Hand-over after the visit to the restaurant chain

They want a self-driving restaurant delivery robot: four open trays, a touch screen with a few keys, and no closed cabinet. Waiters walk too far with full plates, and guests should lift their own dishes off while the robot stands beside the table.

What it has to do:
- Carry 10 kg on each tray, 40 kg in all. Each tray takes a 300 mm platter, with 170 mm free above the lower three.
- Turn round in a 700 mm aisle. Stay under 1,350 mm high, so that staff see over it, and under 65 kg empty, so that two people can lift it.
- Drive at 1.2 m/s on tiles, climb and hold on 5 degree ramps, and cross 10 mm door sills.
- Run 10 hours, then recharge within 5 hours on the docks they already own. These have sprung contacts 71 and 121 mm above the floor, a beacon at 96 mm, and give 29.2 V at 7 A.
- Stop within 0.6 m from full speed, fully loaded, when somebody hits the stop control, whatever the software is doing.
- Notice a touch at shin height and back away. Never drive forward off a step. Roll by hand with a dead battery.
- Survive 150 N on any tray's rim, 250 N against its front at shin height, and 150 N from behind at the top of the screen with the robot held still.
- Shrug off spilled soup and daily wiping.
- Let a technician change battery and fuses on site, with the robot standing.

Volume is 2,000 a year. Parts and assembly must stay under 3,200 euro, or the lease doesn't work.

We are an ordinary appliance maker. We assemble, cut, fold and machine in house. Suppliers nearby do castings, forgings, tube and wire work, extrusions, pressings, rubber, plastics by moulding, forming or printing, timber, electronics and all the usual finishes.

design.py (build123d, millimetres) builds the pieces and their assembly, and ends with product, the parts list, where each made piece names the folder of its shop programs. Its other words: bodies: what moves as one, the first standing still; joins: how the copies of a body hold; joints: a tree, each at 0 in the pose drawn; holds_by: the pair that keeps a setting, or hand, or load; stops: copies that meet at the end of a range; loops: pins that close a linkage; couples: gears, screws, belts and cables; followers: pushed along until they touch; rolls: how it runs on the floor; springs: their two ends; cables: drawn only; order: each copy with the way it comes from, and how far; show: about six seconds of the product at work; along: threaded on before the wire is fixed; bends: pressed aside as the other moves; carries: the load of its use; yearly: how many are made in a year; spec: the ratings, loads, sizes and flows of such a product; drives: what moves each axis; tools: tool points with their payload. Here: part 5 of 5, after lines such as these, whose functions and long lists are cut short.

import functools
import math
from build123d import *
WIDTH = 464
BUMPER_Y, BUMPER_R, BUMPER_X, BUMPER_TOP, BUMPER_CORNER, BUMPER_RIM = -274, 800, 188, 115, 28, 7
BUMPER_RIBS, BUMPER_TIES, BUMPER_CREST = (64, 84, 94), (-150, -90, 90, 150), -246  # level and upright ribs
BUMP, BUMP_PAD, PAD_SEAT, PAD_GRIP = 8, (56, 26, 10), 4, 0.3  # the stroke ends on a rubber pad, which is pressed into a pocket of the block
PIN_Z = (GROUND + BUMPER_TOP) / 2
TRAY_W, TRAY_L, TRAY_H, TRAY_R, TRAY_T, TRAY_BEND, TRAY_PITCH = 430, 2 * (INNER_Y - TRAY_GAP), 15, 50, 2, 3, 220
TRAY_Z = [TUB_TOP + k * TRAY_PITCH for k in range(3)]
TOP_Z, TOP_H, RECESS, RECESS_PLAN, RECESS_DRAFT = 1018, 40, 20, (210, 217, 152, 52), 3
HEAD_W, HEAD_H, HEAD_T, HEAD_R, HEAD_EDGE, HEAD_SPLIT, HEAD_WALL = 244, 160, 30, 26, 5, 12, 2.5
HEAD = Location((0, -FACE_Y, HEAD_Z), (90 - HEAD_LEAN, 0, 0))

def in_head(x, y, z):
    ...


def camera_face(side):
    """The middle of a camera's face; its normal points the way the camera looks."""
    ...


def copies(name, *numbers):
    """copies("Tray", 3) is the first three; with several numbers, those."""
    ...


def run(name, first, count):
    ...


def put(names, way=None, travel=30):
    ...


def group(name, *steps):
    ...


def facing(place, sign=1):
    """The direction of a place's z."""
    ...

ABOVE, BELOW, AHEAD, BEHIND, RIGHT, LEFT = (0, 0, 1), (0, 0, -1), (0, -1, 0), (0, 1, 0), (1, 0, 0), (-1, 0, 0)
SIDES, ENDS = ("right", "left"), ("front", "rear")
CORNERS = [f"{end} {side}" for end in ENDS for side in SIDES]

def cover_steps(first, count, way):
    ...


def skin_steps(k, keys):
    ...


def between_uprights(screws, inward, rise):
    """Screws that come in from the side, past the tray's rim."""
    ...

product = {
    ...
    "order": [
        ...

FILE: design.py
        group("cameras", put("Camera mount-1"), *[step for k, s in enumerate((1, -1)) for step in (put(f"Depth camera-{k + 1}", facing(camera_face(s))), put(run("Camera screw", 2 * k + 1, 2), facing(camera_face(s), -1)))]),

        group("fascia", put("Fascia-1"), put(["Light guide right-1", "Light guide left-1"], BEHIND, 40), put(["Light strip right-1", "Light strip left-1"], BEHIND, 40),
              put(copies("Camera window", 2), BEHIND, 40), put("Range sensor-1", AHEAD), put("Sensor nut-1", BEHIND, 40),
              put("@cameras", BEHIND, 40), put(copies("Mount screw", 2), BEHIND), *cover_steps(9, 4, BEHIND)),
        put("@fascia", AHEAD, 60), put(run("Bracket screw", 5, 2), BELOW),
        *[step for k, (out, inward) in enumerate(((RIGHT, LEFT), (LEFT, RIGHT))) for step in (
            group(f"{SIDES[k]} panel", put(f"Side panel-{k + 1}"), *cover_steps(4 * k + 1, 4, inward)), put(f"@{SIDES[k]} panel", out, 60),
            put(run("Bracket screw", 2 * k + 1, 2), BELOW))],
        put("@door bracket 3", ABOVE), put("@door bracket 4", ABOVE),
        put("Lid-1", ABOVE, 90), put(copies("Lid screw", 8), ABOVE),
        group("deck", put("Deck-1"), put(copies("Core", 2), ABOVE), put(copies("Core screw", 8), BELOW),
              put(copies("Slot nut", 16), ABOVE, 740), put(copies("Gusset", 2), ABOVE, 80),
              put(copies("Gusset screw", 4), BEHIND), put(run("Gusset screw", 5, 4), AHEAD), put(copies("Foot screw", 8), ABOVE)),
        put("@deck", ABOVE, 40), put(run("Post nut", 5, 4), ABOVE),
        put("Tub-1", ABOVE, 760), put(copies("Tub screw", 6), ABOVE), put(copies("Slot cover", 1, 3), RIGHT), put("Slot cover-2", LEFT),
        *[step for k, inward in enumerate((BEHIND, AHEAD)) for step in (
            group(f"{ENDS[k]} liner", put(f"Liner-{k + 1}"), put(run("Tray seal", 3 * k + 1, 3), inward),
                  put([spacer for row in range(len(TRAY_Z)) for spacer in run("Tray spacer", 4 * row + 2 * k + 1, 2)], inward)), put(f"@{ENDS[k]} liner", inward))],
        put(copies("Tray carrier", 2), RIGHT, 130),
        *[between_uprights(run("Carrier screw", 2 * k + 1, 2), (BEHIND, AHEAD)[k % 2], -30) for k in range(4)],
        put("Top carrier-1", ABOVE), put(run("Core screw", 9, 8), ABOVE),
        skin_steps(0, (0, 1, 2)), put("@front skin", AHEAD, 50), put(copies("Liner screw", 2), BEHIND),
        skin_steps(1, (3, 4)), put("@rear skin", BEHIND, 50), put(run("Liner screw", 3, 2), AHEAD),
        group("top tray", put("Top tray-1"), put(["Stop body-1", "Stop head-1"], ABOVE), put("Stop nut-1", BELOW, 45), put("Stop contacts-1", BELOW, 45), put(copies("Stop plug", 2), BELOW)),
        put("@top tray", ABOVE, 70), put(copies("Top screw", 8), BELOW),
        group("screen", put("Bezel-1"), put("Display-1", facing(HEAD))),
        group("head", put("Head back-1"), put(["Android board-1", "Loudspeaker-1", "Antenna-1"], facing(HEAD)), put(copies("Android screw", 4), facing(HEAD)),
              put("@screen", facing(HEAD)), put(copies("Head screw", 4), facing(HEAD, -1)), put(copies("Head bracket", 2), facing(HEAD, -1)), put(copies("Head bracket screw", 4), facing(HEAD, -1))),
        put("@head", ABOVE, 140), put(copies("Head foot screw", 4), BELOW),
        put(copies("Tray", 3), RIGHT, 460),
        *[between_uprights(run("Tray screw", 2 * k + 1, 2), (BEHIND, AHEAD)[k % 2], 30) for k in range(6)],
        put("Battery-1", BEHIND, 380), put(copies("Battery screw", 2), BEHIND), put("Battery plug-1", BEHIND),
        group("rear cover", put("Rear cover-1"), put(copies("Charging bar", 2), BEHIND), put(copies("Bar screw", 4), AHEAD), put(copies("Ring terminal", 2), AHEAD), put(copies("Terminal screw", 2), AHEAD),
              put("Dock receiver-1", BEHIND), put("Receiver nut-1", AHEAD, 40)),
        put("@rear cover", BEHIND, 60), put(copies("Door screw", 4), BEHIND),
    ],
    "show": [
        {"move": {"confirm key": 2.5}, "seconds": 0.2},
        {"move": {"confirm key": 0}, "light": True, "seconds": 0.2},
        {"move": {"roll": 1100}, "seconds": 2.6},
        {"move": {"bumper": BUMP}, "seconds": 0.2},
        {"move": {"bumper": 0, "roll": 1000, **{f"{corner} swivel": 180 for corner in CORNERS}}, "seconds": 0.8},
        {"move": {"roll": 0}, "seconds": 1.8},
        {"move": {f"{corner} swivel": 360 for corner in CORNERS}, "seconds": 0.5},
    ],
    "spec": {"size": [WIDTH, None, 1200], "grams": 55000, "volts": 25.6, "run_hours": 10, "loads": [
        {"on": "Head back-1", "newtons": 150, "way": list(AHEAD), "at": list(in_head(0, HEAD_H - 10, -HEAD_T))},  # proof load of the head's fixing; the robot rolls or leans long before
        {"on": "Tray-3", "newtons": 150, "way": list(BELOW), "at": [TRAY_W / 2 - TRAY_T / 2, 0, TRAY_Z[2] + TRAY_H]},  # a hand leans on a rim
        {"on": "Top tray-1", "newtons": 150, "way": list(BELOW), "at": [(WIDTH / 2 + RECESS_PLAN[0]) / 2, 0, TOP_Z + TOP_H]},
        *[{"on": "Bumper-1", "newtons": 250, "way": list(BEHIND), "at": [x, BUMPER_Y + BUMPER_R - math.sqrt(BUMPER_R**2 - x**2), PIN_Z]} for x in (0, BUMPER_TIES[-1])]]},  # all that the wheels can push
}
